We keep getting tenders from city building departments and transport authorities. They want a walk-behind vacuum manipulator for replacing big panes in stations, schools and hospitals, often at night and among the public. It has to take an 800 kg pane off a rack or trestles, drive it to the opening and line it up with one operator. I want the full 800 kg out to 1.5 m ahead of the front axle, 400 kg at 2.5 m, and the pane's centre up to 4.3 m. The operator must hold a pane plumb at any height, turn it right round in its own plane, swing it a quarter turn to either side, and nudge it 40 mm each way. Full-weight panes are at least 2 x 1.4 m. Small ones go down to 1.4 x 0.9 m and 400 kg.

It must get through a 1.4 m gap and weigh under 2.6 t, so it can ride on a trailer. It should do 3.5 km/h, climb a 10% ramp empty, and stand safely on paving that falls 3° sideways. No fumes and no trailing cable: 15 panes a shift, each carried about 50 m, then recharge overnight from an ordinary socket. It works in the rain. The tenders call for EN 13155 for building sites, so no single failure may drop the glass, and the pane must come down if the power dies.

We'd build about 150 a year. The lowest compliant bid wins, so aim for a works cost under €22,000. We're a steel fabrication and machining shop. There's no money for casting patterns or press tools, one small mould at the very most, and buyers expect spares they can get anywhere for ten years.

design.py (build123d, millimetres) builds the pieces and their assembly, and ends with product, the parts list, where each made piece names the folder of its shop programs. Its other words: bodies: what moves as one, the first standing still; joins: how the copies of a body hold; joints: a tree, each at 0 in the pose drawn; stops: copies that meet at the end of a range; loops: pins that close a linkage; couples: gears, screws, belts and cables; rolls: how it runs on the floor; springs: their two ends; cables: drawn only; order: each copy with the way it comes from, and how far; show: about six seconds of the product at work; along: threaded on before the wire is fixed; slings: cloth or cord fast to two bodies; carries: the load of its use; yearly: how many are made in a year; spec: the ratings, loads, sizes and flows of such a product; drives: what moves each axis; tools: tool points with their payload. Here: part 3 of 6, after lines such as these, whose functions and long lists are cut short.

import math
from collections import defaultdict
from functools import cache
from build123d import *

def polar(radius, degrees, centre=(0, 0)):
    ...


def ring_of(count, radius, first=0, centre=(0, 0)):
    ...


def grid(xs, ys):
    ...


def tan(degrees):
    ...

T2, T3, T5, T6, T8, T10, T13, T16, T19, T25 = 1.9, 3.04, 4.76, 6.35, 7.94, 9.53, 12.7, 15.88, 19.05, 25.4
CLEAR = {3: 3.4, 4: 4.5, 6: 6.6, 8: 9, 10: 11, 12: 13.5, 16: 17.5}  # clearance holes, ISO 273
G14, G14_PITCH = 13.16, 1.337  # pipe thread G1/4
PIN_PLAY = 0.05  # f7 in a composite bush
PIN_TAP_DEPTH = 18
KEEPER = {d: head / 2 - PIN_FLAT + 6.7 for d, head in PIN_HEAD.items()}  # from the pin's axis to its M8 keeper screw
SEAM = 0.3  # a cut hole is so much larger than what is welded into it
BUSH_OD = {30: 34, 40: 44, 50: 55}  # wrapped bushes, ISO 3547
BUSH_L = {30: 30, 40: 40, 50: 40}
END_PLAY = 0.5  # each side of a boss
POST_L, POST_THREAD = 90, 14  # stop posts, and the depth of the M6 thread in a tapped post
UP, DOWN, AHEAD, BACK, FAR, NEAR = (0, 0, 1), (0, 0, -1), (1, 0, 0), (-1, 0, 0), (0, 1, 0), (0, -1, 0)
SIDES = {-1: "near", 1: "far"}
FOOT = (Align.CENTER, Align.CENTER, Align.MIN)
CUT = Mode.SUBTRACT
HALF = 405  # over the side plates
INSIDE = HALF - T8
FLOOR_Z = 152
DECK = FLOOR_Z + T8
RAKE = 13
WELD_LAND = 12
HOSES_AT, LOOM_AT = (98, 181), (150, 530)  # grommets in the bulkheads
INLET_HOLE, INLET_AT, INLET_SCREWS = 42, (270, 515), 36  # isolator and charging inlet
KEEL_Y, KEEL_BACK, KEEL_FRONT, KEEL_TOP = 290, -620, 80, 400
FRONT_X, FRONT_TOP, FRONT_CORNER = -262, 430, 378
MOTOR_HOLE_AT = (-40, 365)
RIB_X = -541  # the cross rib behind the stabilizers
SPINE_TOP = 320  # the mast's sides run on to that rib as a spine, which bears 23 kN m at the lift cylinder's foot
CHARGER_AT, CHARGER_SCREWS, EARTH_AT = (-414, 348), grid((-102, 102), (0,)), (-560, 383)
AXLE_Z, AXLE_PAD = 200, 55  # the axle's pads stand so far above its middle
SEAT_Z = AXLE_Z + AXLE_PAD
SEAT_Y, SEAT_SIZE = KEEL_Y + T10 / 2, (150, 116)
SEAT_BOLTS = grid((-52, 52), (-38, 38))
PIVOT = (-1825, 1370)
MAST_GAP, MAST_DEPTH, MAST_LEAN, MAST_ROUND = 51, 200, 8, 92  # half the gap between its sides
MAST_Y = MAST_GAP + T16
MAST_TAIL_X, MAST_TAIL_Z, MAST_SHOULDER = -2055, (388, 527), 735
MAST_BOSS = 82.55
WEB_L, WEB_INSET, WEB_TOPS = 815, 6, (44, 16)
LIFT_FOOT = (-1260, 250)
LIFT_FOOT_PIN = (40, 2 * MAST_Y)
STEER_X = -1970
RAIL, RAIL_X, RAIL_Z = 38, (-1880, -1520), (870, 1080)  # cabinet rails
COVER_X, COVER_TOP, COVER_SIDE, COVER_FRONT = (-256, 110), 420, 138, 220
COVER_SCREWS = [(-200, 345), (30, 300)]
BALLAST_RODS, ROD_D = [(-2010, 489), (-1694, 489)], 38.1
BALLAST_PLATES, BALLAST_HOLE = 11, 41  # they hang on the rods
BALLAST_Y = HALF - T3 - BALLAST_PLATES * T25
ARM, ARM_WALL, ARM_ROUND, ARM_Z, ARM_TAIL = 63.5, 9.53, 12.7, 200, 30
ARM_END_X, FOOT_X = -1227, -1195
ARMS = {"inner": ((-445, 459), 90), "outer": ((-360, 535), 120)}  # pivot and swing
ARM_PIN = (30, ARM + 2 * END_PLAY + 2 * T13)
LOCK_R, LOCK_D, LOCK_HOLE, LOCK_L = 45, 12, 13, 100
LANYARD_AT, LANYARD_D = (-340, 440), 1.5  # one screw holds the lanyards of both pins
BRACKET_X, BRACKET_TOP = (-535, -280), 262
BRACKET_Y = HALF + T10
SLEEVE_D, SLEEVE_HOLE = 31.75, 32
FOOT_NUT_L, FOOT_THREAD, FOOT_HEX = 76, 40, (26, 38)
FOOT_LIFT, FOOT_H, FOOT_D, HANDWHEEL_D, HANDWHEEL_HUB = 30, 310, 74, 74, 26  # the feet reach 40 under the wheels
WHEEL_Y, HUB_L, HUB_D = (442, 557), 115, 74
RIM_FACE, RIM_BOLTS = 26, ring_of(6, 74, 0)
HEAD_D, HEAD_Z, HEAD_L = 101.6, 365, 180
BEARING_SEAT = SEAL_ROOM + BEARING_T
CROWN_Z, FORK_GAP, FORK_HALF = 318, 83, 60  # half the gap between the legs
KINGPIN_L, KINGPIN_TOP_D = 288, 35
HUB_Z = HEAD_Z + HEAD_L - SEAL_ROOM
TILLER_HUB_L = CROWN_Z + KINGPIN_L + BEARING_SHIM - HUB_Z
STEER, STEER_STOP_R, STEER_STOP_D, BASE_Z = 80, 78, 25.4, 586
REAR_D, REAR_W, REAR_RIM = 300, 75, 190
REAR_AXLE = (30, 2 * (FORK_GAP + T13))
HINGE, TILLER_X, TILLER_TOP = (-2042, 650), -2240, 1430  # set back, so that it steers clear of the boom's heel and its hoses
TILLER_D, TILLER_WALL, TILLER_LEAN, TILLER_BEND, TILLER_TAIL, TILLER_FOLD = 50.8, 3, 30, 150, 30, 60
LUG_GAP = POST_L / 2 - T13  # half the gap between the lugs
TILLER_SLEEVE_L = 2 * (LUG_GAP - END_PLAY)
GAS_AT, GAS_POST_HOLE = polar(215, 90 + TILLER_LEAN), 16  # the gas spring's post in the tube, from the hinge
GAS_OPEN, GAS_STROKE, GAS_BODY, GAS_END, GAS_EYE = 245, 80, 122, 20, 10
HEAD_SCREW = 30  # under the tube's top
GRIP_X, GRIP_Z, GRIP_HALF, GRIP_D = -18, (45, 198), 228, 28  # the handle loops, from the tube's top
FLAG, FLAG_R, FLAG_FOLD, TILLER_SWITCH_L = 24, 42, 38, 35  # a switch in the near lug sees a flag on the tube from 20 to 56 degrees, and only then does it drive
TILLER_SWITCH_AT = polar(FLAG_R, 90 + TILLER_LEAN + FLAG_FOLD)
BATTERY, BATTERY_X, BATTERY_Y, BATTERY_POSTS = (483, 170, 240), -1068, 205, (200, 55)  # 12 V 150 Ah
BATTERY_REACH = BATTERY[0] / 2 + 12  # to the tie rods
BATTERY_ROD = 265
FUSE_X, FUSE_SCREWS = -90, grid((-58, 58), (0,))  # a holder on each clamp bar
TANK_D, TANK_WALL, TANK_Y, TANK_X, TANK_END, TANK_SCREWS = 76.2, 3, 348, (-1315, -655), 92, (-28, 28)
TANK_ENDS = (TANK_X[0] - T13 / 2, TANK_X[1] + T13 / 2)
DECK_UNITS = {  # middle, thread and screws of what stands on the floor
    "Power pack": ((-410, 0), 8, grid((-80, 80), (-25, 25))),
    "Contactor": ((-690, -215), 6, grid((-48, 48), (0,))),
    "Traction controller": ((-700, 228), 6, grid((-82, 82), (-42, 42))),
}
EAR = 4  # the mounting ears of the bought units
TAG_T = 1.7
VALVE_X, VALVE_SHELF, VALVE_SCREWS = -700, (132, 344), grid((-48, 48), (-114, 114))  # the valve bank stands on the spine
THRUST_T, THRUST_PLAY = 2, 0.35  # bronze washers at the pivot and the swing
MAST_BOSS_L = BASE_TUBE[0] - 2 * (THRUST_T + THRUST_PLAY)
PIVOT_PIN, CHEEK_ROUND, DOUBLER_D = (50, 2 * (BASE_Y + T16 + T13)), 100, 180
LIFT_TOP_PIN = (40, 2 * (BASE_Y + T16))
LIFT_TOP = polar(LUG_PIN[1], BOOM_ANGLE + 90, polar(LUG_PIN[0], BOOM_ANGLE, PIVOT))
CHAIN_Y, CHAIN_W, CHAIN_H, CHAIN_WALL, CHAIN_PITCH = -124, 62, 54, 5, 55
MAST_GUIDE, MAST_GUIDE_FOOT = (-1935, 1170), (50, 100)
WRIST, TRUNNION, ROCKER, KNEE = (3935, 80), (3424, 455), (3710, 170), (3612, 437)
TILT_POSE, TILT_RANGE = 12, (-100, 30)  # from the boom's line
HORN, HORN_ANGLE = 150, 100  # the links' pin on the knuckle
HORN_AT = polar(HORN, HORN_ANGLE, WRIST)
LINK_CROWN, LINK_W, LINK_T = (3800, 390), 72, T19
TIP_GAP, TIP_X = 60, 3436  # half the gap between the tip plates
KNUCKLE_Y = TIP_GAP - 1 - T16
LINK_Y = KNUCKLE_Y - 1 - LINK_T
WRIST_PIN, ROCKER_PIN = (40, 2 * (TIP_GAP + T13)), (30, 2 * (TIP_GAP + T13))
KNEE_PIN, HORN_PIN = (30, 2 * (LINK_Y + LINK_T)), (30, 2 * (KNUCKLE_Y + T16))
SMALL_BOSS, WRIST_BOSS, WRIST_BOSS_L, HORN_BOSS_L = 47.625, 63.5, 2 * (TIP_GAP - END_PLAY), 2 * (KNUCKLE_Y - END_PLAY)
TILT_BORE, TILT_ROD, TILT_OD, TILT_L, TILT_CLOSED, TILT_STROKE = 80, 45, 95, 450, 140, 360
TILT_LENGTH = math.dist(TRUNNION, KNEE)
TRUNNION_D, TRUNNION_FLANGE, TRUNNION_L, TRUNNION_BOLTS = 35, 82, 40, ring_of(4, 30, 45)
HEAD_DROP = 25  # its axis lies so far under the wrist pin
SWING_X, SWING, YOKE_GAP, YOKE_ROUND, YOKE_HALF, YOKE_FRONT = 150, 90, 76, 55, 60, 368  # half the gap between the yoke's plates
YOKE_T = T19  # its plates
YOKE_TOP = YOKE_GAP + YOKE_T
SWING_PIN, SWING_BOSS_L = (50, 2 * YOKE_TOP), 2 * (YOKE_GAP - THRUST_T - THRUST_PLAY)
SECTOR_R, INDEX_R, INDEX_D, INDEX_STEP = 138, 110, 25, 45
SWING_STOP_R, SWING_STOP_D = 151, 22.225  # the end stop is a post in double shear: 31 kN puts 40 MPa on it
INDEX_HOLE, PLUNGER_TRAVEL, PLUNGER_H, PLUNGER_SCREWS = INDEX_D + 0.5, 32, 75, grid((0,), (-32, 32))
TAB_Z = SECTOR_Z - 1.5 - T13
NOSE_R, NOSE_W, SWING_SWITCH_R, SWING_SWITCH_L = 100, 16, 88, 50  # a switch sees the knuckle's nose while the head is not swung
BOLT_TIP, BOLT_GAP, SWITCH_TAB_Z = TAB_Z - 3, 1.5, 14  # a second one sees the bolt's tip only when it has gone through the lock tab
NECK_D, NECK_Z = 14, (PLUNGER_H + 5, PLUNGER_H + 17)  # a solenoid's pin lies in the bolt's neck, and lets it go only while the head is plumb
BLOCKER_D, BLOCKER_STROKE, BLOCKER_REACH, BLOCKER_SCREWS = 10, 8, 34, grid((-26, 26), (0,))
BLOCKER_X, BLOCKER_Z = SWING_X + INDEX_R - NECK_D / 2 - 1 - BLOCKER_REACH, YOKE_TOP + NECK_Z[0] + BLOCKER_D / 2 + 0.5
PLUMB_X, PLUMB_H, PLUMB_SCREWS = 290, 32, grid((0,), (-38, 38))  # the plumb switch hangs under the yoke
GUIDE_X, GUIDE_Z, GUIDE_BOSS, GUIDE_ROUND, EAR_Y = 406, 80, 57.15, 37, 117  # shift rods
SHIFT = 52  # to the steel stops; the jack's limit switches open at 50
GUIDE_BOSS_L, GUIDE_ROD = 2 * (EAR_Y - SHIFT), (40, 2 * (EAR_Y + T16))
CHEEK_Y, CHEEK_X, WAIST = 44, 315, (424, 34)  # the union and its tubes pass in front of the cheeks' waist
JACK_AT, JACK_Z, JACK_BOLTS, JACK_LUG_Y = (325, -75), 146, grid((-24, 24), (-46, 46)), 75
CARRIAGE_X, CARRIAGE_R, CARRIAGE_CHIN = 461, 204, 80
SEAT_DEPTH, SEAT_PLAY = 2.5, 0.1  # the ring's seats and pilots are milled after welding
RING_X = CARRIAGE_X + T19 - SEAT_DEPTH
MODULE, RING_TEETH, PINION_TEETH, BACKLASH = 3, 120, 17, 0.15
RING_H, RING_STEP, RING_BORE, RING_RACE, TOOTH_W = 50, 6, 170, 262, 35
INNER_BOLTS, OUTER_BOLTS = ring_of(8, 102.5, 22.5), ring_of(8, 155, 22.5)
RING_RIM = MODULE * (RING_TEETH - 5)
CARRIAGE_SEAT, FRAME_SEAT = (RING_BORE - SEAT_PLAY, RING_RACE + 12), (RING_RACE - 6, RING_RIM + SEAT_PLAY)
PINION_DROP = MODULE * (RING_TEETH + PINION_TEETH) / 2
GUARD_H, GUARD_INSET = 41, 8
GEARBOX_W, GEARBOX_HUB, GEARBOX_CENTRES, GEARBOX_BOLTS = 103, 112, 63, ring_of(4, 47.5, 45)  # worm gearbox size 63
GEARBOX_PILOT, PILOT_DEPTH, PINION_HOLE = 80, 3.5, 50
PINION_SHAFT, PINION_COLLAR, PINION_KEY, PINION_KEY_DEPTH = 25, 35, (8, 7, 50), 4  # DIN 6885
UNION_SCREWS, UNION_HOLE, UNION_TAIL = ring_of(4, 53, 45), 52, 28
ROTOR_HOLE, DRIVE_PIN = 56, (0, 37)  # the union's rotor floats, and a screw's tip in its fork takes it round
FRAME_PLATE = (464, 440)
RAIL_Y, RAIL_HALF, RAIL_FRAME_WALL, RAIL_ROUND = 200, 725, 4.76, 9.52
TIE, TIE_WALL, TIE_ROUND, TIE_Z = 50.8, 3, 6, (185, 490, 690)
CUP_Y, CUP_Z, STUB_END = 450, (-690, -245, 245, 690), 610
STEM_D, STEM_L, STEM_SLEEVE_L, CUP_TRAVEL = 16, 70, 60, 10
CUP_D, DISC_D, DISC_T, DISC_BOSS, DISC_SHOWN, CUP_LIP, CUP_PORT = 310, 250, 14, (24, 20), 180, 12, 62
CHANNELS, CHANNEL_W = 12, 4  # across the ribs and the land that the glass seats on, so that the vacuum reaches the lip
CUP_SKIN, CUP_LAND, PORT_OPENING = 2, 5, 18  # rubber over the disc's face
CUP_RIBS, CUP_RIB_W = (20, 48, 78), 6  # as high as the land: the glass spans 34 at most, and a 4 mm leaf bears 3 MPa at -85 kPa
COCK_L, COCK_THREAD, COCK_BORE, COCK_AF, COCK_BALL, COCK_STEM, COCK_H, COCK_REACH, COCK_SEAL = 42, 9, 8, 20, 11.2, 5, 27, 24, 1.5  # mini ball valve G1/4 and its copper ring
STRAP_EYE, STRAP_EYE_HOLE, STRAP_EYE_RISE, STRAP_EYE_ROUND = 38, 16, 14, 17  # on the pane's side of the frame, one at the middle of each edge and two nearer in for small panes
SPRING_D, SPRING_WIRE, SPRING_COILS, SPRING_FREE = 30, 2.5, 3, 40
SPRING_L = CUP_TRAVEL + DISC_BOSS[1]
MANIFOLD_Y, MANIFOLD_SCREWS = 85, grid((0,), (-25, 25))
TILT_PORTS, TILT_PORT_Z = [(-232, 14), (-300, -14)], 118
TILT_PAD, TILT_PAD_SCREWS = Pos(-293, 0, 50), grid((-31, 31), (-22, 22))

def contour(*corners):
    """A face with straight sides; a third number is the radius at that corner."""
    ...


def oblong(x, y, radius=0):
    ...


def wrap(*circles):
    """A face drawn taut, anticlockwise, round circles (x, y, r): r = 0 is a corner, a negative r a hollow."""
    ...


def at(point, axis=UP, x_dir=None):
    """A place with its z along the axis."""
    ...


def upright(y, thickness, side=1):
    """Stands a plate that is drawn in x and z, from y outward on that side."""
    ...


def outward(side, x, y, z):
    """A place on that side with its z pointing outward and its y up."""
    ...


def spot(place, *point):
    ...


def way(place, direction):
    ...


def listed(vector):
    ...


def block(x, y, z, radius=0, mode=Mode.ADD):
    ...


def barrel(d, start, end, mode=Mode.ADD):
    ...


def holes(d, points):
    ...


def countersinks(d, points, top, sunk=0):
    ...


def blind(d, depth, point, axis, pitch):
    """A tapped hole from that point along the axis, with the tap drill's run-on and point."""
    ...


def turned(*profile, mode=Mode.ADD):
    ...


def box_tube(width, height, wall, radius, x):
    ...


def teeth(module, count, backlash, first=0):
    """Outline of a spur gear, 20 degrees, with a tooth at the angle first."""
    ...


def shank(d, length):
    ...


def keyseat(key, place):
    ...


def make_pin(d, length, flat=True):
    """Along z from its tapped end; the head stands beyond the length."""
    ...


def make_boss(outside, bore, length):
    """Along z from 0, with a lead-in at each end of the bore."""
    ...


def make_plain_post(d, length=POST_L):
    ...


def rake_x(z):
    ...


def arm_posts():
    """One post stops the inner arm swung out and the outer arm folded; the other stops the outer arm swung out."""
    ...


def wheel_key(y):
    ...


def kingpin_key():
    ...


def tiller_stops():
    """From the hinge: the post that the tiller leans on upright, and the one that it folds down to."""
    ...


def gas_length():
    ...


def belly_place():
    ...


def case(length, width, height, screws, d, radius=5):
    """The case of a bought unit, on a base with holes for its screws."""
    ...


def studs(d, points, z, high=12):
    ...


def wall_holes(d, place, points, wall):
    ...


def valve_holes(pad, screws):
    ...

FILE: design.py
@cache
def make_tilt_barrel():
    """Along x from its trunnions."""
    half = TIP_GAP - END_PLAY
    with BuildPart() as part:
        extrude(Plane.YZ * oblong((-half, half), (-54, 54), 16), 45, both=True)
        barrel(TILT_OD, (-TILT_L, 0, 0), (0, 0, 0))
        block((-335, -215), (-30, 30), (30, 50))
        wall_holes(6, TILT_PAD, TILT_PAD_SCREWS, 8)
        barrel(TILT_BORE, (15 - TILT_L, 0, 0), (45 + TILT_STROKE - TILT_L, 0, 0), CUT)
        barrel(TILT_ROD + 0.1, (15 - TILT_L, 0, 0), (45, 0, 0), CUT)
        for side in SIDES:
            barrel(TRUNNION_D, (0, side * half, 0), (0, side * (TIP_GAP + T13 - TRUNNION_L - 1), 0), CUT)
    return part.part


@cache
def make_tilt_valve():
    with BuildPart() as valve:
        block((-335, -215), (-32, 32), (50, 100), 4)
        barrel(12, (-415, 0, 60), (-70, 0, 60))
        for x in (-415, -70):
            barrel(20, (x, 0, TILT_OD / 2 + 0.2), (x, 0, 70))
        barrel(26, (-365, 0, 84), (-185, 0, 84))
        for x, y in TILT_PORTS:
            block((x - 12, x + 12), (y - 12, y + 12), (100, TILT_PORT_Z + 12), 4)
        valve_holes(TILT_PAD, TILT_PAD_SCREWS)
    return valve.part


@cache
def make_tilt_rod():
    piston, half = 15 - TILT_L + TILT_LENGTH - TILT_CLOSED, LINK_Y - END_PLAY
    with BuildPart() as rod:
        extrude(Plane.XZ * wrap((TILT_LENGTH, 0, 30), (TILT_LENGTH - 90, 25, 0), (TILT_LENGTH - 90, -25, 0)), half, both=True)
        block((TILT_LENGTH - 66, TILT_LENGTH + 30), (-10.5, 10.5), (-30, 30), mode=CUT)
        barrel(KNEE_PIN[0], (TILT_LENGTH, -half, 0), (TILT_LENGTH, half, 0), CUT)
        barrel(TILT_ROD, (piston, 0, 0), (TILT_LENGTH - 85, 0, 0))
        barrel(TILT_BORE - 0.1, (piston, 0, 0), (piston + 30, 0, 0))
    return rod.part


@cache
def make_trunnion_pin():
    r, flange = (TRUNNION_D - PIN_PLAY) / 2, TRUNNION_FLANGE / 2
    with BuildPart() as pin:
        turned((0, -TRUNNION_L), (r - 1, -TRUNNION_L), (r, 1 - TRUNNION_L), (r, 0), (flange, 0), (flange, 9), (flange - 1, 10), (0, 10))
        holes(CLEAR[8], TRUNNION_BOLTS)
    return pin.part


@cache
def make_rocker():
    with BuildPart() as rocker:
        extrude(wrap((*ROCKER, 44), (*KNEE, 33)), T19)
        holes(SMALL_BOSS + SEAM, [ROCKER])
        holes(BUSH_OD[30], [KNEE])
        holes(CLEAR[8], [Vector(ROCKER) + (Vector(KNEE) - Vector(ROCKER)) * share for share in (0.25, 0.6)])  # to clamp it for boring
    return rocker.part


@cache
def make_rocker_boss():
    return make_boss(SMALL_BOSS, BUSH_OD[30], WRIST_BOSS_L)


@cache
def make_link():
    with BuildPart() as link:
        with BuildSketch():
            SlotArc(ThreePointArc(KNEE, LINK_CROWN, HORN_AT, mode=Mode.PRIVATE), LINK_W)
            with Locations(HORN_AT):
                Circle(LINK_W / 2 + 2)
        extrude(amount=LINK_T)
        holes(KNEE_PIN[0], [KNEE])
        holes(SMALL_BOSS + SEAM, [HORN_AT])
        holes(8, [polar(KEEPER[30], 0, KNEE)])
    return link.part


@cache
def make_link_boss():
    return make_boss(SMALL_BOSS, BUSH_OD[30], HORN_BOSS_L)


@cache
def make_pivot_pin():
    return make_pin(*PIVOT_PIN)


@cache
def make_lift_foot_pin():
    return make_pin(*LIFT_FOOT_PIN)


@cache
def make_lift_top_pin():
    return make_pin(*LIFT_TOP_PIN)


@cache
def make_wrist_pin():
    return make_pin(*WRIST_PIN)


@cache
def make_rocker_pin():
    return make_pin(*ROCKER_PIN)


@cache
def make_knee_pin():
    return make_pin(*KNEE_PIN)


@cache
def make_horn_pin():
    return make_pin(*HORN_PIN)


# Knuckle and swing
@cache
def make_knuckle_side():
    """About the wrist pin."""
    horn, front = polar(HORN, HORN_ANGLE - TILT_POSE), SWING_X - YOKE_HALF - 3
    with BuildPart() as side:
        extrude(wrap((-72, -38, 28), (front - 10, -YOKE_GAP - HEAD_DROP + 2, 10), (front - 10, YOKE_GAP - HEAD_DROP, 10), (*horn, 38)), T16)
        Hole((WRIST_BOSS + SEAM) / 2)
        holes(HORN_PIN[0], [horn])
        holes(8, [polar(KEEPER[30], -60, horn)])
    return side.part


@cache
def make_wrist_boss():
    return make_boss(WRIST_BOSS, BUSH_OD[40], WRIST_BOSS_L)


@cache
def make_swing_boss():
    return make_boss(MAST_BOSS, BUSH_OD[50], SWING_BOSS_L)


def knuckle_tongue():
    return oblong((WRIST_BOSS / 2 + 10 - SWING_X, 0), (-KNUCKLE_Y, KNUCKLE_Y))


@cache
def make_swing_sector():
    """About the swing pin; the stop post meets its two ears."""
    ear, back = SWING_STOP_R + 11, YOKE_ROUND + 2
    with BuildPart() as sector:
        with BuildSketch():
            Circle(SECTOR_R)
            add(oblong((-SECTOR_R, -back), (-SECTOR_R, SECTOR_R)), mode=CUT)
            add(oblong((-YOKE_ROUND, -SWING_STOP_D / 2), (-ear, ear), 4))
            add(knuckle_tongue())
            Circle((MAST_BOSS + SEAM) / 2, mode=CUT)
        extrude(amount=T13)
        holes(INDEX_HOLE, [polar(INDEX_R, angle) for angle in range(-SWING, SWING + 1, INDEX_STEP)])
    return sector.part


@cache
def make_knuckle_floor():
    """About the swing pin."""
    with BuildPart() as floor:
        with BuildSketch():
            Circle(YOKE_HALF)
            add(oblong((0, NOSE_R), (-NOSE_W / 2, NOSE_W / 2), 3))
            add(knuckle_tongue())
            Circle((MAST_BOSS + SEAM) / 2, mode=CUT)
        extrude(amount=T13)
    return floor.part


@cache
def make_thrust_washer():
    with BuildPart() as washer:
        Cylinder(39, THRUST_T, align=FOOT)
        Hole(SWING_PIN[0] / 2 + 0.05)
    return washer.part


@cache
def make_yoke_top():
    return make_yoke_plate(True)


@cache
def make_yoke_bottom():
    return make_yoke_plate(False)

def make_yoke_plate(top):
    x, y = JACK_AT
    corner = [(x - 58, -YOKE_HALF - 20, -20), (x - 28, y - 50, 10), (YOKE_FRONT - 8, y - 52, 8)] if top else [(YOKE_FRONT - 8, 8 - YOKE_HALF, 8)]
    with BuildPart() as plate:
        extrude(wrap((SWING_X, 0, YOKE_ROUND), *corner, (YOKE_FRONT - 8, YOKE_HALF - 8, 8)), YOKE_T)
        holes(SWING_PIN[0], [(SWING_X, 0)])
        if top:
            holes(8, [(SWING_X - KEEPER[50], 0), *[(x + dx, y + dy) for dx, dy in JACK_BOLTS], *[(SWING_X + INDEX_R, dy) for _, dy in PLUNGER_SCREWS]])
            holes(INDEX_D, [(SWING_X + INDEX_R, 0)])
            holes(SWING_STOP_D + SEAM, [(SWING_X + SWING_STOP_R, 0)])
        else:
            holes(12, [(SWING_X + SWING_SWITCH_R, 0)])
            holes(6, [(PLUMB_X + dx, dy) for dx, dy in PLUMB_SCREWS])
    return plate.part


def tab_outline():
    return wrap((SWING_X + INDEX_R, 0, 30), (CHEEK_X, -CHEEK_Y, 0), (YOKE_FRONT, -CHEEK_Y, 0), (YOKE_FRONT, CHEEK_Y, 0), (CHEEK_X, CHEEK_Y, 0))


@cache
def make_lock_tab():
    with BuildPart() as tab:
        extrude(tab_outline(), T13)
        holes(INDEX_D, [(SWING_X + INDEX_R, 0)])
        holes(SWING_STOP_D + SEAM, [(SWING_X + SWING_STOP_R, 0)])
    return tab.part


@cache
def make_switch_tab():
    with BuildPart() as tab:
        extrude(tab_outline(), T10)
        holes(12, [(SWING_X + INDEX_R, 0)])
    return tab.part


@cache
def make_swing_stop():
    return make_plain_post(SWING_STOP_D, YOKE_TOP - TAB_Z)


@cache
def make_blocker_post():
    """About the blocker's pin."""
    with BuildPart() as post:
        extrude(contour((-36, YOKE_TOP - BLOCKER_Z), (36, YOKE_TOP - BLOCKER_Z), (36, 16, 8), (-36, 16, 8)), T10)
        Hole(CLEAR[10] / 2)
        holes(6, BLOCKER_SCREWS)
    return post.part


@cache
def make_yoke_cheek():
    with BuildPart() as cheek:
        front, top = GUIDE_X + GUIDE_ROUND, GUIDE_Z + GUIDE_ROUND
        upper = [(*WAIST, 8), (front, WAIST[1] + 16, 8), (front, top, 30), (YOKE_FRONT, top, 12), (YOKE_FRONT, YOKE_GAP), (CHEEK_X, YOKE_GAP)]
        extrude(contour(*upper, *[(x, -z, *radius) for x, z, *radius in upper[::-1]]), T10)
        holes(GUIDE_BOSS + SEAM, grid((GUIDE_X,), (-GUIDE_Z, GUIDE_Z)))
    return cheek.part


@cache
def make_guide_boss():
    return make_boss(GUIDE_BOSS, BUSH_OD[40], GUIDE_BOSS_L)


@cache
def make_swing_pin():
    return make_pin(*SWING_PIN)


@cache
def make_guide_rod():
    return make_pin(*GUIDE_ROD)


@cache
def make_plunger_body():
    with BuildPart() as body:
        block((-22, 22), (-43, 43), (0, 10), 10)
        turned((0, 0), (21, 0), (21, PLUNGER_H, 3), (0, PLUNGER_H))
        Hole(INDEX_D / 2)
        barrel(INDEX_D + 8, (0, 0, 10), (0, 0, 16 + PLUNGER_TRAVEL), CUT)
        holes(CLEAR[8], PLUNGER_SCREWS)
    return body.part


@cache
def make_plunger():
    """A collar inside the body ends its travel both ways."""
    r, tip, (shoulder, knob) = INDEX_D / 2 - 0.05, BOLT_TIP - YOKE_TOP, NECK_Z
    with BuildPart() as plunger:
        turned((0, tip), (r - 2, tip), (r, tip + 3), (r, 10), (16, 10), (16, 16), (r, 16), (r, shoulder), (NECK_D / 2, shoulder), (NECK_D / 2, knob),
               (16, knob), (14, knob + 24, 8), (25, knob + 30, 3), (25, knob + 46, 10), (0, knob + 46))
    return plunger.part


@cache
def make_blocker_body():
    """Its flange lies on z = 0, and its pin stands out toward -z."""
    with BuildPart() as body:
        case(36, 32, 56, BLOCKER_SCREWS, 6)
        barrel(BLOCKER_D + 0.1, (0, 0, 0), (0, 0, 14), CUT)
        barrel(20, (0, 0, 14), (0, 0, 38 + BLOCKER_STROKE), CUT)
    return body.part


@cache
def make_blocker_pin():
    r = BLOCKER_D / 2
    with BuildPart() as pin:
        turned((0, -BLOCKER_REACH), (r - 0.5, -BLOCKER_REACH), (r, 0.5 - BLOCKER_REACH), (r, 14), (9.9, 14), (9.9, 38), (0, 38))
    return pin.part


@cache
def make_plumb_switch():
    with BuildPart() as switch:
        case(50, 60, PLUMB_H, PLUMB_SCREWS, 6)
    return switch.part


@cache
def make_barrel_switch(length):
    with BuildPart() as switch:
        shank(12, length)
    return switch.part


# Side shift
@cache
def make_jack_gearbox():
    z = JACK_Z - YOKE_TOP
    with BuildPart() as box:
        block((-33, 33), (-55, 55), (0, 8), 6)
        holes(CLEAR[8], JACK_BOLTS)
        extrude(Plane.XZ * oblong((-34, 34), (4, 2 * z + 6), 12), 34, both=True)
        barrel(46, (0, -38, z), (0, 36, z))
        barrel(22.1, (0, -40, z), (0, 40, z), CUT)
    return box.part


@cache
def make_jack_motor():
    z = 2 * (JACK_Z - YOKE_TOP) + 6
    with BuildPart() as motor:
        turned((0, z), (26, z), (26, z + 14), (38, z + 14, 4), (38, z + 160, 4), (33, z + 160), (33, z + 185, 8), (0, z + 185))
    return motor.part


@cache
def make_jack_screw():
    z, end = JACK_Z - YOKE_TOP, JACK_LUG_Y - JACK_AT[1]
    with BuildPart() as screw:
        barrel(22, (0, 20 - SHIFT - 34, z), (0, end, z))
        barrel(12, (0, end, z), (0, end - 24, z), CUT)
    return screw.part


def teardrop(inset=0):
    return wrap((0, 0, CARRIAGE_R - inset), (0, -PINION_DROP, CARRIAGE_CHIN - inset))


def ring_seat(diameters, z):
    (inner, outer), (low, high) = (d / 2 for d in diameters), z
    turned((inner, low), (outer, low), (outer, high), (inner, high), mode=CUT)


@cache
def make_carriage_blank():
    with BuildPart() as plate:
        extrude(teardrop(), T19)
        holes(UNION_HOLE, [(0, 0)])
        holes(6, UNION_SCREWS)
        holes(CLEAR[12], INNER_BOLTS)
        holes(PINION_HOLE, [(0, -PINION_DROP)])
        countersinks(8, [(y, z - PINION_DROP) for y, z in GEARBOX_BOLTS], T19)
    return plate.part


@cache
def make_carriage_plate():
    with BuildPart() as plate:
        add(make_carriage_blank())
        ring_seat(CARRIAGE_SEAT, (T19 - SEAT_DEPTH, T19))
        barrel(GEARBOX_PILOT + SEAT_PLAY / 2, (0, -PINION_DROP, 0), (0, -PINION_DROP, PILOT_DEPTH), CUT)
    return plate.part


@cache
def make_gear_guard():
    """One half of the band round ring and pinion."""
    with BuildPart() as guard:
        with BuildSketch():
            add(teardrop(GUARD_INSET))
            add(teardrop(GUARD_INSET + T3), mode=CUT)
            add(oblong((-CARRIAGE_R, 0), (-2 * PINION_DROP, CARRIAGE_R)), mode=CUT)
        extrude(amount=GUARD_H)
    return guard.part


@cache
def make_carriage_ear():
    with BuildPart() as ear:
        extrude(wrap((CARRIAGE_X, -GUIDE_Z - 45, 0), (CARRIAGE_X, GUIDE_Z + 45, 0), (GUIDE_X, GUIDE_Z, 35), (GUIDE_X, -GUIDE_Z, 35)), T16)
        block((CARRIAGE_X - UNION_TAIL - 4, CARRIAGE_X + 20), (-20, 20), (0, T16), 12, CUT)  # arch for the vacuum tubes
        holes(GUIDE_ROD[0], grid((GUIDE_X,), (-GUIDE_Z, GUIDE_Z)))
        holes(8, grid((GUIDE_X + KEEPER[40],), (-GUIDE_Z, GUIDE_Z)))
    return ear.part


@cache
def make_jack_lug():
    with BuildPart() as lug:
        extrude(wrap((CARRIAGE_X, JACK_Z - 24, 0), (CARRIAGE_X, JACK_Z + 24, 0), (JACK_AT[0], JACK_Z, 24)), T25)
        holes(CLEAR[12], [(JACK_AT[0], JACK_Z)])
    return lug.part


# Rotation
@cache
def make_slewing_inner_ring():
    race, middle = RING_RACE / 2, RING_H / 2
    with BuildPart() as ring:
        turned((RING_BORE / 2, 1), (RING_BORE / 2 + 1, 0), (race, 0), (race, middle - 7), (race + 7, middle), (race, middle + 7), (race, RING_H - RING_STEP), (RING_BORE / 2, RING_H - RING_STEP))
        for point in INNER_BOLTS:
            barrel(12, (*point, 0), (*point, 28), CUT)
    return ring.part


@cache
def make_slewing_outer_ring():
    race, middle, rim = RING_RACE / 2 + 0.08, RING_H / 2, RING_RIM / 2
    with BuildPart() as ring:
        turned((race, RING_STEP), (rim, RING_STEP), (rim, RING_H - 1), (rim - 1, RING_H), (race, RING_H), (race, middle + 7), (race + 7, middle), (race, middle - 7))
        for point in OUTER_BOLTS:
            barrel(12, (*point, RING_H), (*point, RING_H - 28), CUT)
        gear = teeth(MODULE, RING_TEETH, BACKLASH, -90 + 180 / RING_TEETH)
        extrude(Pos(0, 0, RING_STEP) * Face(gear.outer_wire(), [Wire.make_circle(rim - 2)]), TOOTH_W, dir=UP)
    return ring.part


@cache
def make_worm_gearbox():
    """About its output, with its mounting face at z = 0."""
    worm, middle = -GEARBOX_CENTRES, -GEARBOX_W / 2
    with BuildPart() as box:
        block((-72, 72), (worm - 39, 72), (8 - GEARBOX_W, -8), 14)
        barrel(116, (0, 0, -GEARBOX_W), (0, 0, 0))
        for x, y in grid((-58, 58), (worm - 25, 58)):
            block((x - 14, x + 14), (y - 14, y + 14), (-GEARBOX_W, 0), 6)
        for y in (-18, 0, 18):
            block((-76, 76), (y - 2, y + 2), (14 - GEARBOX_W, -14))
        barrel(70, (-80, worm, middle), (95, worm, middle))
        barrel(100, (85, worm, middle), (97, worm, middle))
        turned((0, 0), (GEARBOX_PILOT / 2, 0), (GEARBOX_PILOT / 2, PILOT_DEPTH - 1), (GEARBOX_PILOT / 2 - 0.5, PILOT_DEPTH - 0.5), (0, PILOT_DEPTH - 0.5))
        barrel(45.1, (0, 0, -GEARBOX_W), (0, 0, PILOT_DEPTH), CUT)
        barrel(92, (0, 0, middle - 12.1), (0, 0, middle + 12.1), CUT)
        for point in GEARBOX_BOLTS:
            barrel(8, (*point, 0), (*point, -16), CUT)
    return box.part


@cache
def make_rotation_motor():
    worm, middle = -GEARBOX_CENTRES, -GEARBOX_W / 2
    with BuildPart() as motor:
        barrel(100, (97, worm, middle), (300, worm, middle))
        barrel(88, (300, worm, middle), (330, worm, middle))
        block((230, 285), (worm - 24, worm + 24), (middle - 76, middle - 40), 5)
    return motor.part


@cache
def make_gearbox_output():
    middle, half = -GEARBOX_W / 2, PINION_KEY[0] / 2
    with BuildPart() as hub:
        barrel(45, (0, 0, middle - GEARBOX_HUB / 2), (0, 0, middle + GEARBOX_HUB / 2))
        barrel(90, (0, 0, middle - 12), (0, 0, middle + 12))
        Hole(PINION_SHAFT / 2)
        block((0, PINION_SHAFT / 2 + 3.3), (-half, half), (-GEARBOX_HUB, GEARBOX_HUB), mode=CUT)
    return hub.part


def pinion_key():
    return at((PINION_SHAFT / 2 - PINION_KEY_DEPTH, 0, -GEARBOX_W / 2), AHEAD, UP)


@cache
def make_pinion_shaft():
    """With the gearbox's mounting face at z = 0."""
    r, shoulder, wheel = PINION_SHAFT / 2 - 0.02, (GEARBOX_HUB - GEARBOX_W) / 2, RING_X - CARRIAGE_X + RING_STEP
    end = shoulder - GEARBOX_HUB + 1
    with BuildPart() as shaft:
        turned((0, end), (r - 1, end), (r, end + 1), (r, shoulder), (PINION_COLLAR / 2, shoulder), (PINION_COLLAR / 2, wheel), (0, wheel))
        extrude(Pos(0, 0, wheel) * teeth(MODULE, PINION_TEETH, BACKLASH, 90), TOOTH_W)
        blind(8, PIN_TAP_DEPTH, (0, 0, end), UP, 1.25)
        keyseat(PINION_KEY, pinion_key())
    return shaft.part


@cache
def make_union_housing():
    """From the carriage plate's face; its two ports lie in the side of its tail."""
    tail = -T19 - UNION_TAIL
    with BuildPart() as housing:
        turned((0, tail), (24, tail), (24, 0), (62, 0), (62, 8), (38, 8), (38, 30), (15.05, 30), (15.05, 16.1), (20, 16.1), (20, 9.9), (0, 9.9))
        holes(CLEAR[6], UNION_SCREWS)
    return housing.part


@cache
def make_union_rotor():
    with BuildPart() as rotor:
        turned((0, 10), (19, 10), (19, 16), (15, 16), (15, 31), (45, 31), (45, 42), (25, 42), (25, 90, 2), (0, 90))
        block((-4.25, 4.25), (DRIVE_PIN[1] - 8, 50), (31, 42), mode=CUT)
    return rotor.part


# Cup frame
@cache
def make_frame_plate():
    with BuildPart() as plate:
        with BuildSketch():
            RectangleRounded(*FRAME_PLATE, 6)
        extrude(amount=T16)
        Hole(ROTOR_HOLE / 2)
        holes(8, [DRIVE_PIN])
        holes(CLEAR[12], OUTER_BOLTS)
        holes(6, [(side * MANIFOLD_Y + y, z) for side in SIDES for y, z in MANIFOLD_SCREWS])
        ring_seat(FRAME_SEAT, (0, SEAT_DEPTH))
    return plate.part


@cache
def make_frame_rail():
    with BuildPart() as rail:
        box_tube(ARM, ARM, RAIL_FRAME_WALL, RAIL_ROUND, (-RAIL_HALF, RAIL_HALF))
    return rail.part


@cache
def make_frame_tie():
    with BuildPart() as tie:
        box_tube(TIE, TIE, TIE_WALL, TIE_ROUND, (ARM / 2 - RAIL_Y, RAIL_Y - ARM / 2))
        barrel(4, (50, 0, 0), (50, 0, TIE), CUT)  # vent, beside the strap eye
    return tie.part


@cache
def make_cup_arm():
    with BuildPart() as arm:
        box_tube(TIE, TIE, TIE_WALL, TIE_ROUND, (RAIL_Y + ARM / 2, STUB_END))
        holes(SLEEVE_HOLE, [(CUP_Y, 0)])
    return arm.part


@cache
def make_strap_eye():
    with BuildPart() as eye:
        extrude(wrap((-STRAP_EYE / 2, 0, 0), (STRAP_EYE / 2, 0, 0), (0, STRAP_EYE_RISE, STRAP_EYE_ROUND)), T10)
        holes(STRAP_EYE_HOLE, [(0, STRAP_EYE_RISE)])
    return eye.part


@cache
def make_stem_sleeve():
    return make_boss(SLEEVE_D, STEM_D, STEM_SLEEVE_L)


@cache
def make_tube_plug():
    half = TIE / 2
    with BuildPart() as plug:
        block((-half, half), (-half, half), (0, 5), TIE_ROUND)
        fillet(plug.edges().group_by(Axis.Z)[-1], 2)
        block((TIE_WALL - half, half - TIE_WALL), (TIE_WALL - half, half - TIE_WALL), (-17, 0), TIE_ROUND - TIE_WALL)
        block((5 - half, half - 5), (5 - half, half - 5), (-17, 1), 2, CUT)
    return plug.part


@cache
def make_cup_disc():
    """From the end of its boss toward the pane."""
    (boss, back), front = DISC_BOSS, DISC_BOSS[1] + DISC_T
    with BuildPart() as disc:
        turned((0, 0), (boss / 2, 0), (boss / 2, back), (DISC_D / 2, back), (DISC_D / 2, front), (0, front))
        blind(12, 22, (0, 0, 0), UP, 1.75)
        holes(G14, [(0, CUP_PORT)])
    return disc.part


@cache
def make_cup_seal():
    back, front = DISC_BOSS[1], DISC_BOSS[1] + DISC_T
    rim, lip, shown, skin, land = DISC_D / 2, CUP_D / 2, DISC_SHOWN / 2, front + CUP_SKIN, front + CUP_LAND
    half = CUP_RIB_W / 2
    ribs = [corner for r in CUP_RIBS[::-1] for corner in ((r + half + 1, skin), (r + half, land), (r - half, land), (r - half - 1, skin))]
    with BuildPart() as seal:
        turned((shown, back), (shown + 1, back - 4), (rim + 7, back - 4, 10), (rim + 11, front - 4, 12), (lip, front + CUP_LIP - 4), (lip, front + CUP_LIP - 2), (lip - 4, front + CUP_LIP), (rim, land, 20),
               (rim - 19, land), (rim - 20, skin), *ribs, (0, skin), (0, front), (rim, front), (rim, back))
        barrel(PORT_OPENING, (0, CUP_PORT, front), (0, CUP_PORT, land), CUT)
        start = CUP_RIBS[0] - CUP_RIB_W
        channel = extrude(Plane.XZ * contour((start, skin), (rim + 2, skin), (lip - 8, front + CUP_LIP - 1), (start, front + CUP_LIP - 1)), CHANNEL_W / 2, both=True, mode=Mode.PRIVATE)
        with PolarLocations(0, CHANNELS):
            add(channel, mode=CUT)
    return seal.part


@cache
def make_cock_body():
    """Along x about its ball, the male end toward -x."""
    end = COCK_L / 2
    with BuildPart() as body:
        barrel(G14, (-end, 0, 0), (0, 0, 0))
        barrel(COCK_AF - 1, (COCK_THREAD - end, 0, 0), (end, 0, 0))
        for x, length in ((COCK_THREAD - end, 5), (end - COCK_THREAD - 2, COCK_THREAD + 2)):
            extrude(Plane.YZ.offset(x) * contour(*ring_of(6, COCK_AF / math.sqrt(3))), length)
        barrel(COCK_STEM + 5, (0, 0, 0), (0, 0, COCK_H - 10.3))
        barrel(COCK_BORE, (-end, 0, 0), (end, 0, 0), CUT)
        barrel(G14, (end - COCK_THREAD, 0, 0), (end, 0, 0), CUT)
        Sphere(COCK_BALL / 2 + 0.15, mode=CUT)
        barrel(COCK_STEM + 0.2, (0, 0, 0), (0, 0, COCK_H), CUT)
    return body.part


@cache
def make_cock_handle():
    """With its stem and ball, open."""
    with BuildPart() as handle:
        Sphere(COCK_BALL / 2)
        barrel(COCK_STEM, (0, 0, 0), (0, 0, COCK_H - 9))
        barrel(COCK_BORE, (-COCK_L, 0, 0), (COCK_L, 0, 0), CUT)
        with BuildSketch(Plane.XY.offset(COCK_H - 10)):
            Circle(COCK_STEM / 2 + 2.5)
            SlotOverall(COCK_REACH, 5.5)
        extrude(amount=10)
        fillet(handle.edges().group_by(Axis.Z)[-1], 0.8)
    return handle.part


@cache
def make_cup_spring():
    with BuildPart() as spring:
        Cylinder(SPRING_D / 2, SPRING_L, align=FOOT)
        Hole(SPRING_D / 2 - SPRING_WIRE)
    return spring.part


@cache
def make_manifold():
    with BuildPart() as manifold:
        block((-18, 18), (-40, 40), (0, 26), 3)
        holes(CLEAR[6], MANIFOLD_SCREWS)
        studs(14, grid((-9, 9), (-9, 9)), 26, 8)
    return manifold.part


# Where each copy stands, what it moves with, what holds it and when it goes in
PLACES, BODIES = defaultdict(list), defaultdict(list, chassis=[])
JOINS, JOINTS, STOPS, SPRINGS, LOOPS = [], [], [], [], []


class Bench:
    """A list of assembly steps. Places and ways are given in the bench's own frame."""

    def __init__(self, body, frame=Location(), steps=None):
        self.body, self.frame, self.steps = body, frame, [] if steps is None else steps

    def copy(self, piece, place, body=None):
        PLACES[piece].append(self.frame * place)
        name = f"{piece}-{len(PLACES[piece])}"
        BODIES[body or self.body].append(name)
        return name

    def step(self, names, come, travel):
        """come is the way that they come from, or a list of moves from their place outward."""
        if not self.steps:
            self.steps.append({"put": names})
        elif isinstance(come, list):
            self.steps.append({"put": names, "path": [listed(way(self.frame, move)) for move in come]})
        else:
            self.steps.append({"put": names, "from": listed(way(self.frame, come).normalized()), "travel": travel})

    def put(self, piece, place=Location(), come=UP, travel=300, body=None, **joins):
        name = self.copy(piece, place, body)
        self.step([name], come, travel)
        for kind, others in joins.items():
            JOINS.extend([name, other, kind] for other in ([others] if isinstance(others, str) else others))
        return name

    def unit(self, parts, place, come=UP, travel=300):
        """A bought unit: its parts as a piece, or as (piece, body)."""
        names = [self.copy(part, place) if isinstance(part, str) else self.copy(part[0], place, part[1]) for part in parts]
        self.step(names, come, travel)
        return names

    def screws(self, piece, face, points=((0, 0),), body=None, path=None):
        names = [self.copy(piece, face * Pos(*point), body) for point in points]
        self.step(names, [tuple(way(face, move)) for move in path] if path else tuple(way(face, UP)), int(piece.rsplit("x", 1)[1]) + 10)
        return names

    def take(self, name, bench, come=UP, travel=300):
        self.steps.append({"group": name, "steps": bench.steps})
        self.step(["@" + name], come, travel)

    def boss(self, piece, length, middle, lugs):
        axis = tuple(way(middle, UP))
        return self.put(piece, middle * Pos(0, 0, -length / 2), axis, length + 20, weld=lugs)

    def bushes(self, d, boss, length, middle):
        for end in (middle, middle * Rot(180, 0, 0)):
            self.put(f"Bush {d}", end * Pos(0, 0, length / 2 - BUSH_L[d] - 1), tuple(way(end, UP)), BUSH_L[d] + 10, press=boss)

    def pin(self, piece, size, middle, body=None, keeper=True):
        """The head lies toward the z of middle, the keeper screw toward its x."""
        d, length = size
        name = self.put(piece, middle * Pos(0, 0, -length / 2), tuple(way(middle, UP)), length + 10, body)
        if keeper:
            self.screws("Cap screw M8x12", middle * Pos(KEEPER[d], 0, length / 2), body=body)
        end = middle * Rot(180, 0, 0) * Pos(0, 0, length / 2)
        self.put("Small pin cap" if d < 40 else "Large pin cap", end, tuple(way(end, UP)), 20, body)
        self.screws("Countersunk screw M8x20", end * Pos(0, 0, T8), body=body)
        return name

    def clamp(self, face, body=None):
        self.put("Clamp washer", face, tuple(way(face, UP)), 20, body)
        self.screws("Hex bolt M16x35", face * Pos(0, 0, T8), body=body)

    def joint(self, name, kind, on, moves, point, axis, span=None, **more):
        JOINTS.append({"name": name, "type": kind, "on": on, "moves": moves, "at": listed(spot(self.frame, *point)), "axis": listed(way(self.frame, axis)), **more})
        if span:
            JOINTS[-1]["range"] = list(span)


def crosswise(point, keeper=0):
    """The middle of a pin through plates that stand in x and z, with the keeper screw at that angle."""
    return at((point[0], 0, point[1]), FAR, (polar(1, keeper)[0], 0, polar(1, keeper)[1]))


def hose_guide(bench, piece, centre, x_dir, side, plate):
    place = at(centre, Vector(x_dir).cross(Vector(0, side, 0)), x_dir) * Pos(0, 0, -T6 / 2)
    bench.put(piece, place, (0, side, 0), 50, weld=plate)
    bench.put("Guide grommet", place, tuple(way(place, UP)), 15)


def stop(joint, value, *between):
    STOPS.append({"joint": joint, "at": value, "between": list(between)})


line = Bench("chassis")

# The chassis is MAG welded in a jig, bored in line and painted
floor = line.put("Floor", Pos(0, 0, FLOOR_Z))
keels = [line.put("Keel", upright(KEEL_Y, T10, side), weld=floor) for side in SIDES]
for side in SIDES:
    for end in (0, 180):
        line.put("Battery stop", Pos(BATTERY_X, side * BATTERY_Y, DECK) * Rot(0, 0, end), weld=floor)
masts = [line.put("Mast side", upright(MAST_GAP, T16, side), weld=floor) for side in SIDES]
mast_boss = line.boss("Mast boss", MAST_BOSS_L, crosswise(PIVOT), masts)
tails = [line.put("Tail plate", Pos(STEER_X, 0, z), BACK, weld=masts) for z in (MAST_TAIL_Z[0] - T13, MAST_TAIL_Z[1])]
steering_head = line.put("Steering head", Pos(STEER_X, 0, HEAD_Z), DOWN, 220, weld=tails)
steering_post = line.put("Steering stop", Pos(STEER_X + STEER_STOP_R, 0, MAST_TAIL_Z[1]), UP, 100, weld=tails[1])
mast = Pos(PIVOT[0], 0, PIVOT[1]) * Rot(0, -MAST_LEAN, 0)
for x, top, come in zip((MAST_DEPTH / 2 - WEB_INSET - T10, WEB_INSET - MAST_DEPTH / 2), WEB_TOPS, (AHEAD, BACK)):
    line.put("Mast web", mast * at((x, 0, top), AHEAD), come, 60, weld=masts)
front = line.put("Front plate", at((FRONT_X, 0, 0), AHEAD), weld=[floor, *keels])
middle_rib = line.put("Middle rib", at((RIB_X, 0, 0), AHEAD), weld=[floor, *keels, *masts])
line.put("Spine web", upright(-MAST_GAP, 2 * MAST_GAP), weld=[*masts, middle_rib, floor])
line.put("Valve shelf", Pos(VALVE_X, 0, SPINE_TOP), weld=masts)
raked = Pos(rake_x(DECK) + WELD_LAND, 0, DECK) * Rot(0, -RAKE, 0)
BULKHEADS = {1: raked * at((0, 0, 0), AHEAD), -1: raked * at((T6, 0, 0), BACK, NEAR)}
line.put("Middle bulkhead", BULKHEADS[1], [(60, 0, 0), (0, 0, 700)], weld=[*masts, floor])
ARM_STOPS, RODS = {}, defaultdict(list)
for side, keel, mast_side in zip(SIDES, keels, masts):
    out = (0, side, 0)
    line.put("Axle seat", Pos(0, side * SEAT_Y, SEAT_Z), DOWN, 100, weld=keel)
    bulkhead = line.put("Bulkhead", BULKHEADS[side], out, 400, weld=[mast_side, floor])
    rib = line.put("Outer rib", at((RIB_X, KEEL_Y + T10 if side > 0 else -INSIDE, 0), AHEAD), weld=[floor, keel])
    side_plate = line.put("Side plate", upright(INSIDE, T8, side), out, weld=[floor, bulkhead, front, rib])
    if side > 0:
        line.put("Charger shelf", Pos(0, 0, BRACKET_TOP), UP, 500, weld=[rib, keel, side_plate])
    for x, z in BALLAST_RODS:
        RODS[side].append(line.put("Ballast rod", outward(side, x, MAST_GAP, z), out, 400, weld=mast_side))
        line.put("Ballast spacer", outward(side, x, MAST_Y, z), out, 400, weld=mast_side)
    for z in RAIL_Z:
        line.put("Cabinet rail", at((0, side * MAST_Y, z - side * T19 / 2), (0, 0, side)), out, weld=mast_side)
    hose_guide(line, "Mast guide", (MAST_GUIDE[0], -side * CHAIN_Y, MAST_GUIDE[1]), AHEAD, side, mast_side)
    back = line.put("Bracket back", upright(HALF, T10, side), out, weld=side_plate)
    rest = line.put("Arm rest", outward(side, BRACKET_X[0] + 20, BRACKET_Y, ARM_Z), out, weld=back)
    level = Pos(0, 0, ARM_Z) * Rot(90 - 90 * side, 0, 0)
    plates = [line.put("Bracket plate", level * Pos(0, 0, z), out, weld=back) for z in (-ARM_PIN[1] / 2, ARM_PIN[1] / 2 - T13)]
    posts = [line.put("Stop post", level * Pos(x, y, -POST_L / 2), UP, 120, weld=plates) for x, y in arm_posts()]
    ARM_STOPS[side] = {"inner": (rest, posts[0]), "outer": posts}
line.bushes(50, mast_boss, MAST_BOSS_L, crosswise(PIVOT))
for place in [at((FRONT_X, *MOTOR_HOLE_AT), AHEAD), *[BULKHEADS[side] * Pos(*point) for side in SIDES for point in (HOSES_AT, LOOM_AT)]]:
    line.put("Grommet", place, tuple(way(place, UP)), 15)

# Drive axle, its cover and the twin wheels
axle = [line.copy("Transaxle", Pos(0, 0, AXLE_Z))]
axle += [line.copy("Half shaft", outward(side, 0, 0, AXLE_Z), f"{hand} wheels") for side, hand in SIDES.items()]
line.step(axle, DOWN, 300)
for side in SIDES:
    line.screws("Hex bolt M12x35", Pos(0, side * SEAT_Y, SEAT_Z + T16), SEAT_BOLTS)
line.put("Axle cover", at((0, 0, COVER_TOP), DOWN))
for side in SIDES:
    line.screws("Button screw M6x12", outward(side, 0, KEEL_Y + T10 + T2, 0), [(-side * x, z) for x, z in COVER_SCREWS])
for side, hand in SIDES.items():
    wheels = Bench(f"{hand} wheels", outward(side, 0, 0, AXLE_Z), line.steps)
    for y in WHEEL_Y:
        wheels.put("Key 14x9", wheel_key(y), FAR, 30)
    for y in WHEEL_Y:
        wheels.unit(["Front rim", "Front tyre"], Pos(0, 0, y), UP, 260)
        wheels.screws("Hex bolt M10x16", Pos(0, 0, y + RIM_FACE), RIM_BOLTS)
    wheels.clamp(Pos(0, 0, WHEEL_Y[1] + HUB_L / 2))
    line.joint(f"{hand} drive", "hinge", "chassis", f"{hand} wheels", (0, side * WHEEL_Y[0], AXLE_Z), FAR)

# Steering: shims between the kingpin and its clamp washer set the play of the two bearings
steering = Bench("steering", Pos(STEER_X, 0, 0), line.steps)


def steering_bearing(mouth, out):
    cup, cone = steering.unit([("Bearing cup", "chassis"), "Bearing cone"], at((0, 0, mouth - out[2] * BEARING_SEAT), out), out, 60)
    JOINS.extend([[cup, steering_head, "press"], [cone, "Kingpin-1", "press"]])
    steering.put("Shaft seal", at((0, 0, mouth), (0, 0, -out[2])), out, 40, "chassis", press=steering_head)


steering_bearing(HEAD_Z, DOWN)
bench = Bench("steering", steering.frame)
crown = bench.put("Fork crown", Pos(0, 0, CROWN_Z))
bench.put("Kingpin", Pos(0, 0, CROWN_Z), weld=crown)
for side in SIDES:
    bench.put("Fork leg", Pos(0, 0, REAR_D / 2) * upright(FORK_GAP, T13, side), (0, side, 0), 50, weld=crown)
line.take("fork", bench, DOWN, 320)
steering_bearing(HEAD_Z + HEAD_L, UP)
for side, hand in SIDES.items():
    body = f"{hand} rear wheel"
    steering.unit([("Rear rim", body), ("Rear tyre", body)], outward(side, 0, FORK_GAP / 2, REAR_D / 2), BACK, 350)
    steering.joint(body, "hinge", "steering", body, (0, side * FORK_GAP / 2, REAR_D / 2), FAR)
steering.pin("Rear axle", REAR_AXLE, crosswise((0, REAR_D / 2), 90))
steering.put("Key 10x8", Pos(0, 0, CROWN_Z) * kingpin_key(), AHEAD, 20)
hinge = Pos(HINGE[0] - STEER_X, 0, HINGE[1])
bench = Bench("steering", steering.frame)
tiller_base = bench.put("Tiller base", Pos(0, 0, BASE_Z))
bench.put("Tiller hub", Pos(0, 0, HUB_Z), DOWN, 100, weld=tiller_base)
lugs = [bench.put("Tiller lug", hinge * upright(LUG_GAP, T13, side), UP, 50, weld=tiller_base) for side in SIDES]
tiller_posts = [bench.boss("Tiller stop", POST_L, hinge * crosswise(point), lugs) for point in tiller_stops()]
bench.put("Tiller switch", hinge * at((TILLER_SWITCH_AT[0], -LUG_GAP, TILLER_SWITCH_AT[1]), FAR), NEAR, 30)
bench.put("Thin nut M12 fine", hinge * outward(-1, TILLER_SWITCH_AT[0], POST_L / 2, TILLER_SWITCH_AT[1]), NEAR, 40)
line.take("tiller foot", bench, UP, 120)
steering.put("Shim ring", Pos(0, 0, CROWN_Z + KINGPIN_L), UP, 20)
steering.clamp(Pos(0, 0, HUB_Z + TILLER_HUB_L))
bench = Bench("tiller", steering.frame * hinge)
tiller = bench.put("Tiller tube")
bench.boss("Tiller sleeve", TILLER_SLEEVE_L, crosswise((0, 0)), tiller)
bench.put("Tiller post", crosswise(GAS_AT) * Pos(0, 0, -TILLER_D / 2), FAR, 80, weld=tiller)
bench.put("Tiller flag", Rot(0, -90 - TILLER_LEAN, 0) * outward(-1, FLAG_R, TILLER_D / 2, 0), NEAR, 30, weld=tiller)
grip = Pos(TILLER_X - HINGE[0], 0, TILLER_TOP - HINGE[1])
handle = [bench.copy("Tiller head", grip), bench.copy("Belly button", grip * belly_place())]
handle += [bench.copy("Thumb wheel", grip * outward(side, GRIP_X, 68, GRIP_Z[1])) for side in SIDES]
bench.step(handle, UP, 100)
bench.screws("Button screw M8x20", grip * at((-TILLER_D / 2, 0, -HEAD_SCREW), BACK))
line.take("tiller", bench, (-tan(TILLER_LEAN), 0, 1), 200)
steering.screws("Hex bolt M16x120", hinge * outward(-1, 0, POST_L / 2, 0))
steering.put("Lock nut M16", hinge * outward(1, 0, POST_L / 2, 0), FAR, 40)

# A gas spring, rod down, lifts the tiller to its upper stop: 35 N m there against 9 of weight, and 36 against 29 when it is folded
gas_eyes = [hinge * outward(1, x, POST_L / 2 + 6, z) for x, z in (GAS_AT, tiller_stops()[1])]
gas_line = (gas_eyes[1].position - gas_eyes[0].position).normalized()
gas_spring = steering.unit([("Gas spring tube", "gas tube"), ("Gas spring rod", "gas rod")], at(gas_eyes[0].position, FAR, gas_line), FAR, 40)

for eye, body in zip(gas_eyes, ("tiller", "steering")):
    steering.put("Shoulder screw", eye * Pos(0, 0, -6), FAR, 35, body)
steering.joint("steering", "hinge", "chassis", "steering", (0, 0, HEAD_Z), UP, (-STEER, STEER), holds_by="hand")
line.joint("tiller", "hinge", "steering", "tiller", (HINGE[0], 0, HINGE[1]), NEAR, (0, TILLER_FOLD), holds_by=gas_spring)
steering.joint("gas rod", "hinge", "steering", "gas rod", tuple(gas_eyes[1].position), NEAR)
steering.joint("gas tube", "slide", "gas rod", "gas tube", tuple(gas_eyes[1].position), tuple(-gas_line), (GAS_OPEN - GAS_STROKE - gas_length(), GAS_OPEN - gas_length()))
LOOPS.append({"between": ["gas tube", "tiller"], "at": listed((steering.frame * gas_eyes[0]).position), "axis": list(FAR)})
for value in (-STEER, STEER):
    stop("steering", value, tiller_base, steering_post)
for value, post in zip((0, TILLER_FOLD), tiller_posts):
    stop("tiller", value, tiller, post)

# Hydraulics, electrics and vacuum tanks on the floor
ON_DECK = {name: Pos(*centre, DECK) for name, (centre, _, _) in DECK_UNITS.items()}
for name, (_, d, points) in DECK_UNITS.items():
    line.unit([name, "Oil tank"] if name == "Power pack" else [name], ON_DECK[name], UP, 700)
    line.screws(f"Cap screw M{d}x12", ON_DECK[name] * Pos(0, 0, EAR), points)
VALVES = Pos(VALVE_X, 0, SPINE_TOP + T8)
line.put("Valve bank", VALVES, UP, 500)
line.screws("Cap screw M8x12", VALVES * Pos(0, 0, EAR), VALVE_SCREWS)
CHARGER = Pos(*CHARGER_AT, BRACKET_TOP + T6)
line.put("Charger", CHARGER, UP, 500)
line.screws("Cap screw M6x10", CHARGER * Pos(0, 0, EAR), CHARGER_SCREWS)
EARTH = Pos(*EARTH_AT, BRACKET_TOP + T6) * Rot(0, 0, 180)  # on a patch of bare steel
line.put("Earth tag", EARTH, UP, 30)
line.screws("Cap screw M6x8", EARTH * Pos(0, 0, TAG_T))
INLETS = {side: BULKHEADS[side] * at((*INLET_AT, T6 * (side < 0)), (0, 0, -side)) for side in SIDES}
TANK_PORTS, BATTERIES, FUSES = {}, {}, {}
for side, hand in SIDES.items():
    outside = tuple(way(INLETS[side], UP))
    line.put("Isolator" if side < 0 else "Charging inlet", INLETS[side], outside, 70)
    line.screws("Cap screw M6x10", INLETS[side] * Pos(0, 0, EAR), ring_of(2, INLET_SCREWS))
    bench = Bench("chassis", Pos(0, side * TANK_Y, DECK + TANK_END / 2))
    tube = bench.put("Tank tube", at((TANK_X[0], 0, 0), AHEAD))
    for x, come in zip(TANK_ENDS, (BACK, AHEAD)):
        bench.put("Tank end", at((x - T13 / 2, 0, 0), AHEAD), come, 30, weld=tube)
    TANK_PORTS[side] = bench.frame * at((TANK_X[1] + T13, 0, 0), AHEAD, UP)
    bench.put("Elbow", at((TANK_X[1] + T13, 0, 0), AHEAD, UP), AHEAD, 20)
    bench.put("Tank plug", at((TANK_X[0] - T13, 0, 0), BACK), BACK, 20)
    line.take(f"{hand} tank", bench, [(0, 0, 350), (0, -side * 40, 0), (0, 0, 350)])
    line.screws("Cap screw M6x16", at((0, side * TANK_Y, FLOOR_Z), DOWN), grid(TANK_ENDS, TANK_SCREWS))

# The lift cylinder stands on its foot pin, and the batteries go in beside it
lift_line = Vector(LIFT_TOP[0] - LIFT_FOOT[0], 0, LIFT_TOP[1] - LIFT_FOOT[1])
LIFT_CYLINDER = at((LIFT_FOOT[0], 0, LIFT_FOOT[1]), lift_line, Vector(FAR).cross(lift_line))
line.unit([("Lift barrel", "lift barrel"), ("Lift rod", "lift rod")], LIFT_CYLINDER, (0.3, 0, 1), 900)
line.pin("Lift foot pin", LIFT_FOOT_PIN, crosswise(LIFT_FOOT))
for side in SIDES:
    BATTERIES[side] = Pos(BATTERY_X, side * BATTERY_Y, DECK) * Rot(0, 0, 90 + 90 * side)
    line.put("Battery", BATTERIES[side], UP, 700)
    bar = Pos(BATTERY_X, side * BATTERY_Y, DECK + BATTERY[2])
    ends = [bar * Pos(*point) for point in ring_of(2, BATTERY_REACH)]
    line.step([line.copy("Battery rod", end * Pos(0, 0, BATTERY_ROD - BATTERY[2] + 0.5)) for end in ends], UP, 600)
    line.put("Battery bar", bar, UP, 400)
    line.step([line.copy("Lock nut M8", end * Pos(0, 0, T10)) for end in ends], UP, 30)
    FUSES[side] = bar * Pos(FUSE_X, 0, T10)
    line.put("Main fuse" if side < 0 else "Branch fuses", FUSES[side], UP, 400)
    line.screws("Cap screw M6x12", FUSES[side] * Pos(0, 0, EAR), FUSE_SCREWS)

# Stabilizers: the outer arm swings first, and a pin locks each arm
for side, hand in SIDES.items():
    for which, ((x, y), swing) in ARMS.items():
        name, y = f"{hand} {which}", side * y
        bench = Bench(f"{name} arm")
        arm = bench.put(f"{which.title()} arm", Pos(x, y, ARM_Z))
        bench.boss("Arm sleeve", ARM, Pos(x, y, ARM_Z), arm)
        nut = bench.put("Foot nut", Pos(FOOT_X, y, ARM_Z - FOOT_NUT_L / 2), UP, 100, weld=arm)
        bench.put("Tube cap", at((ARM_END_X - T5, y, ARM_Z), AHEAD), BACK, 50, weld=arm)
        foot = bench.put("Levelling foot", Pos(FOOT_X, y, FOOT_LIFT), DOWN, 200, f"{name} foot")
        hub = FOOT_LIFT + FOOT_H - HANDWHEEL_HUB + 4
        bench.put("Thin nut M20", Pos(FOOT_X, y, hub - 10), UP, 50, f"{name} foot")
        bench.put("Handwheel", Pos(FOOT_X, y, hub), UP, 50, f"{name} foot")
        line.take(f"{name} arm", bench, [(-150, 0, 0), (0, side * 300, 0)])
        line.pin("Arm pin", ARM_PIN, Pos(x, y, ARM_Z), keeper=False)
        lock = line.put("Lock pin", Pos(x - LOCK_R, y, ARM_Z + ARM_PIN[1] / 2), UP, 120, f"{name} lock")
        first = {"after": {f"{hand} outer swing": ARMS["outer"][1]}} if which == "inner" else {}
        line.joint(f"{name} lock", "slide", "chassis", f"{name} lock", (x - LOCK_R, y, ARM_Z), UP, (0, 110), loose=True)
        line.joint(f"{name} swing", "hinge", "chassis", f"{name} arm", (x, y, ARM_Z), (0, 0, -side), (0, swing), holds_by=[lock, arm], **first)
        # The range ends on a level floor; over a hollow the foot runs 40 further, to the nut under its handwheel
        turns = [drop / 2.5 * 360 for drop in (FOOT_LIFT + FOOT_HEX[1] - ARM_Z + FOOT_NUT_L / 2, FOOT_LIFT)]
        line.joint(f"{name} jack", "screw", f"{name} arm", f"{name} foot", (FOOT_X, y, ARM_Z), DOWN, turns, pitch=2.5)
        stop(f"{name} jack", turns[0], foot, nut)
        for value, other in zip((0, swing), ARM_STOPS[side][which]):
            stop(f"{name} swing", value, arm, other)
    line.screws("Button screw M6x12", Pos(LANYARD_AT[0], side * LANYARD_AT[1], ARM_Z + ARM_PIN[1] / 2))

# Ballast goes on before the boom
for side, hand in SIDES.items():
    out = (0, side, 0)
    for k in range(BALLAST_PLATES):
        line.put("Ballast plate", upright(BALLAST_Y + k * T25, T25, side), out, 330 - k * T25, rests=RODS[side])
    bench = Bench("chassis")
    wall = bench.put("Ballast box wall", upright(BALLAST_Y, BALLAST_PLATES * T25, side))
    bench.put("Ballast box face", upright(HALF - T3, T3, side), out, 50, weld=wall)
    line.take(f"{hand} ballast box", bench, out, 320)
    for x, z in BALLAST_RODS:
        line.clamp(outward(side, x, HALF, z))
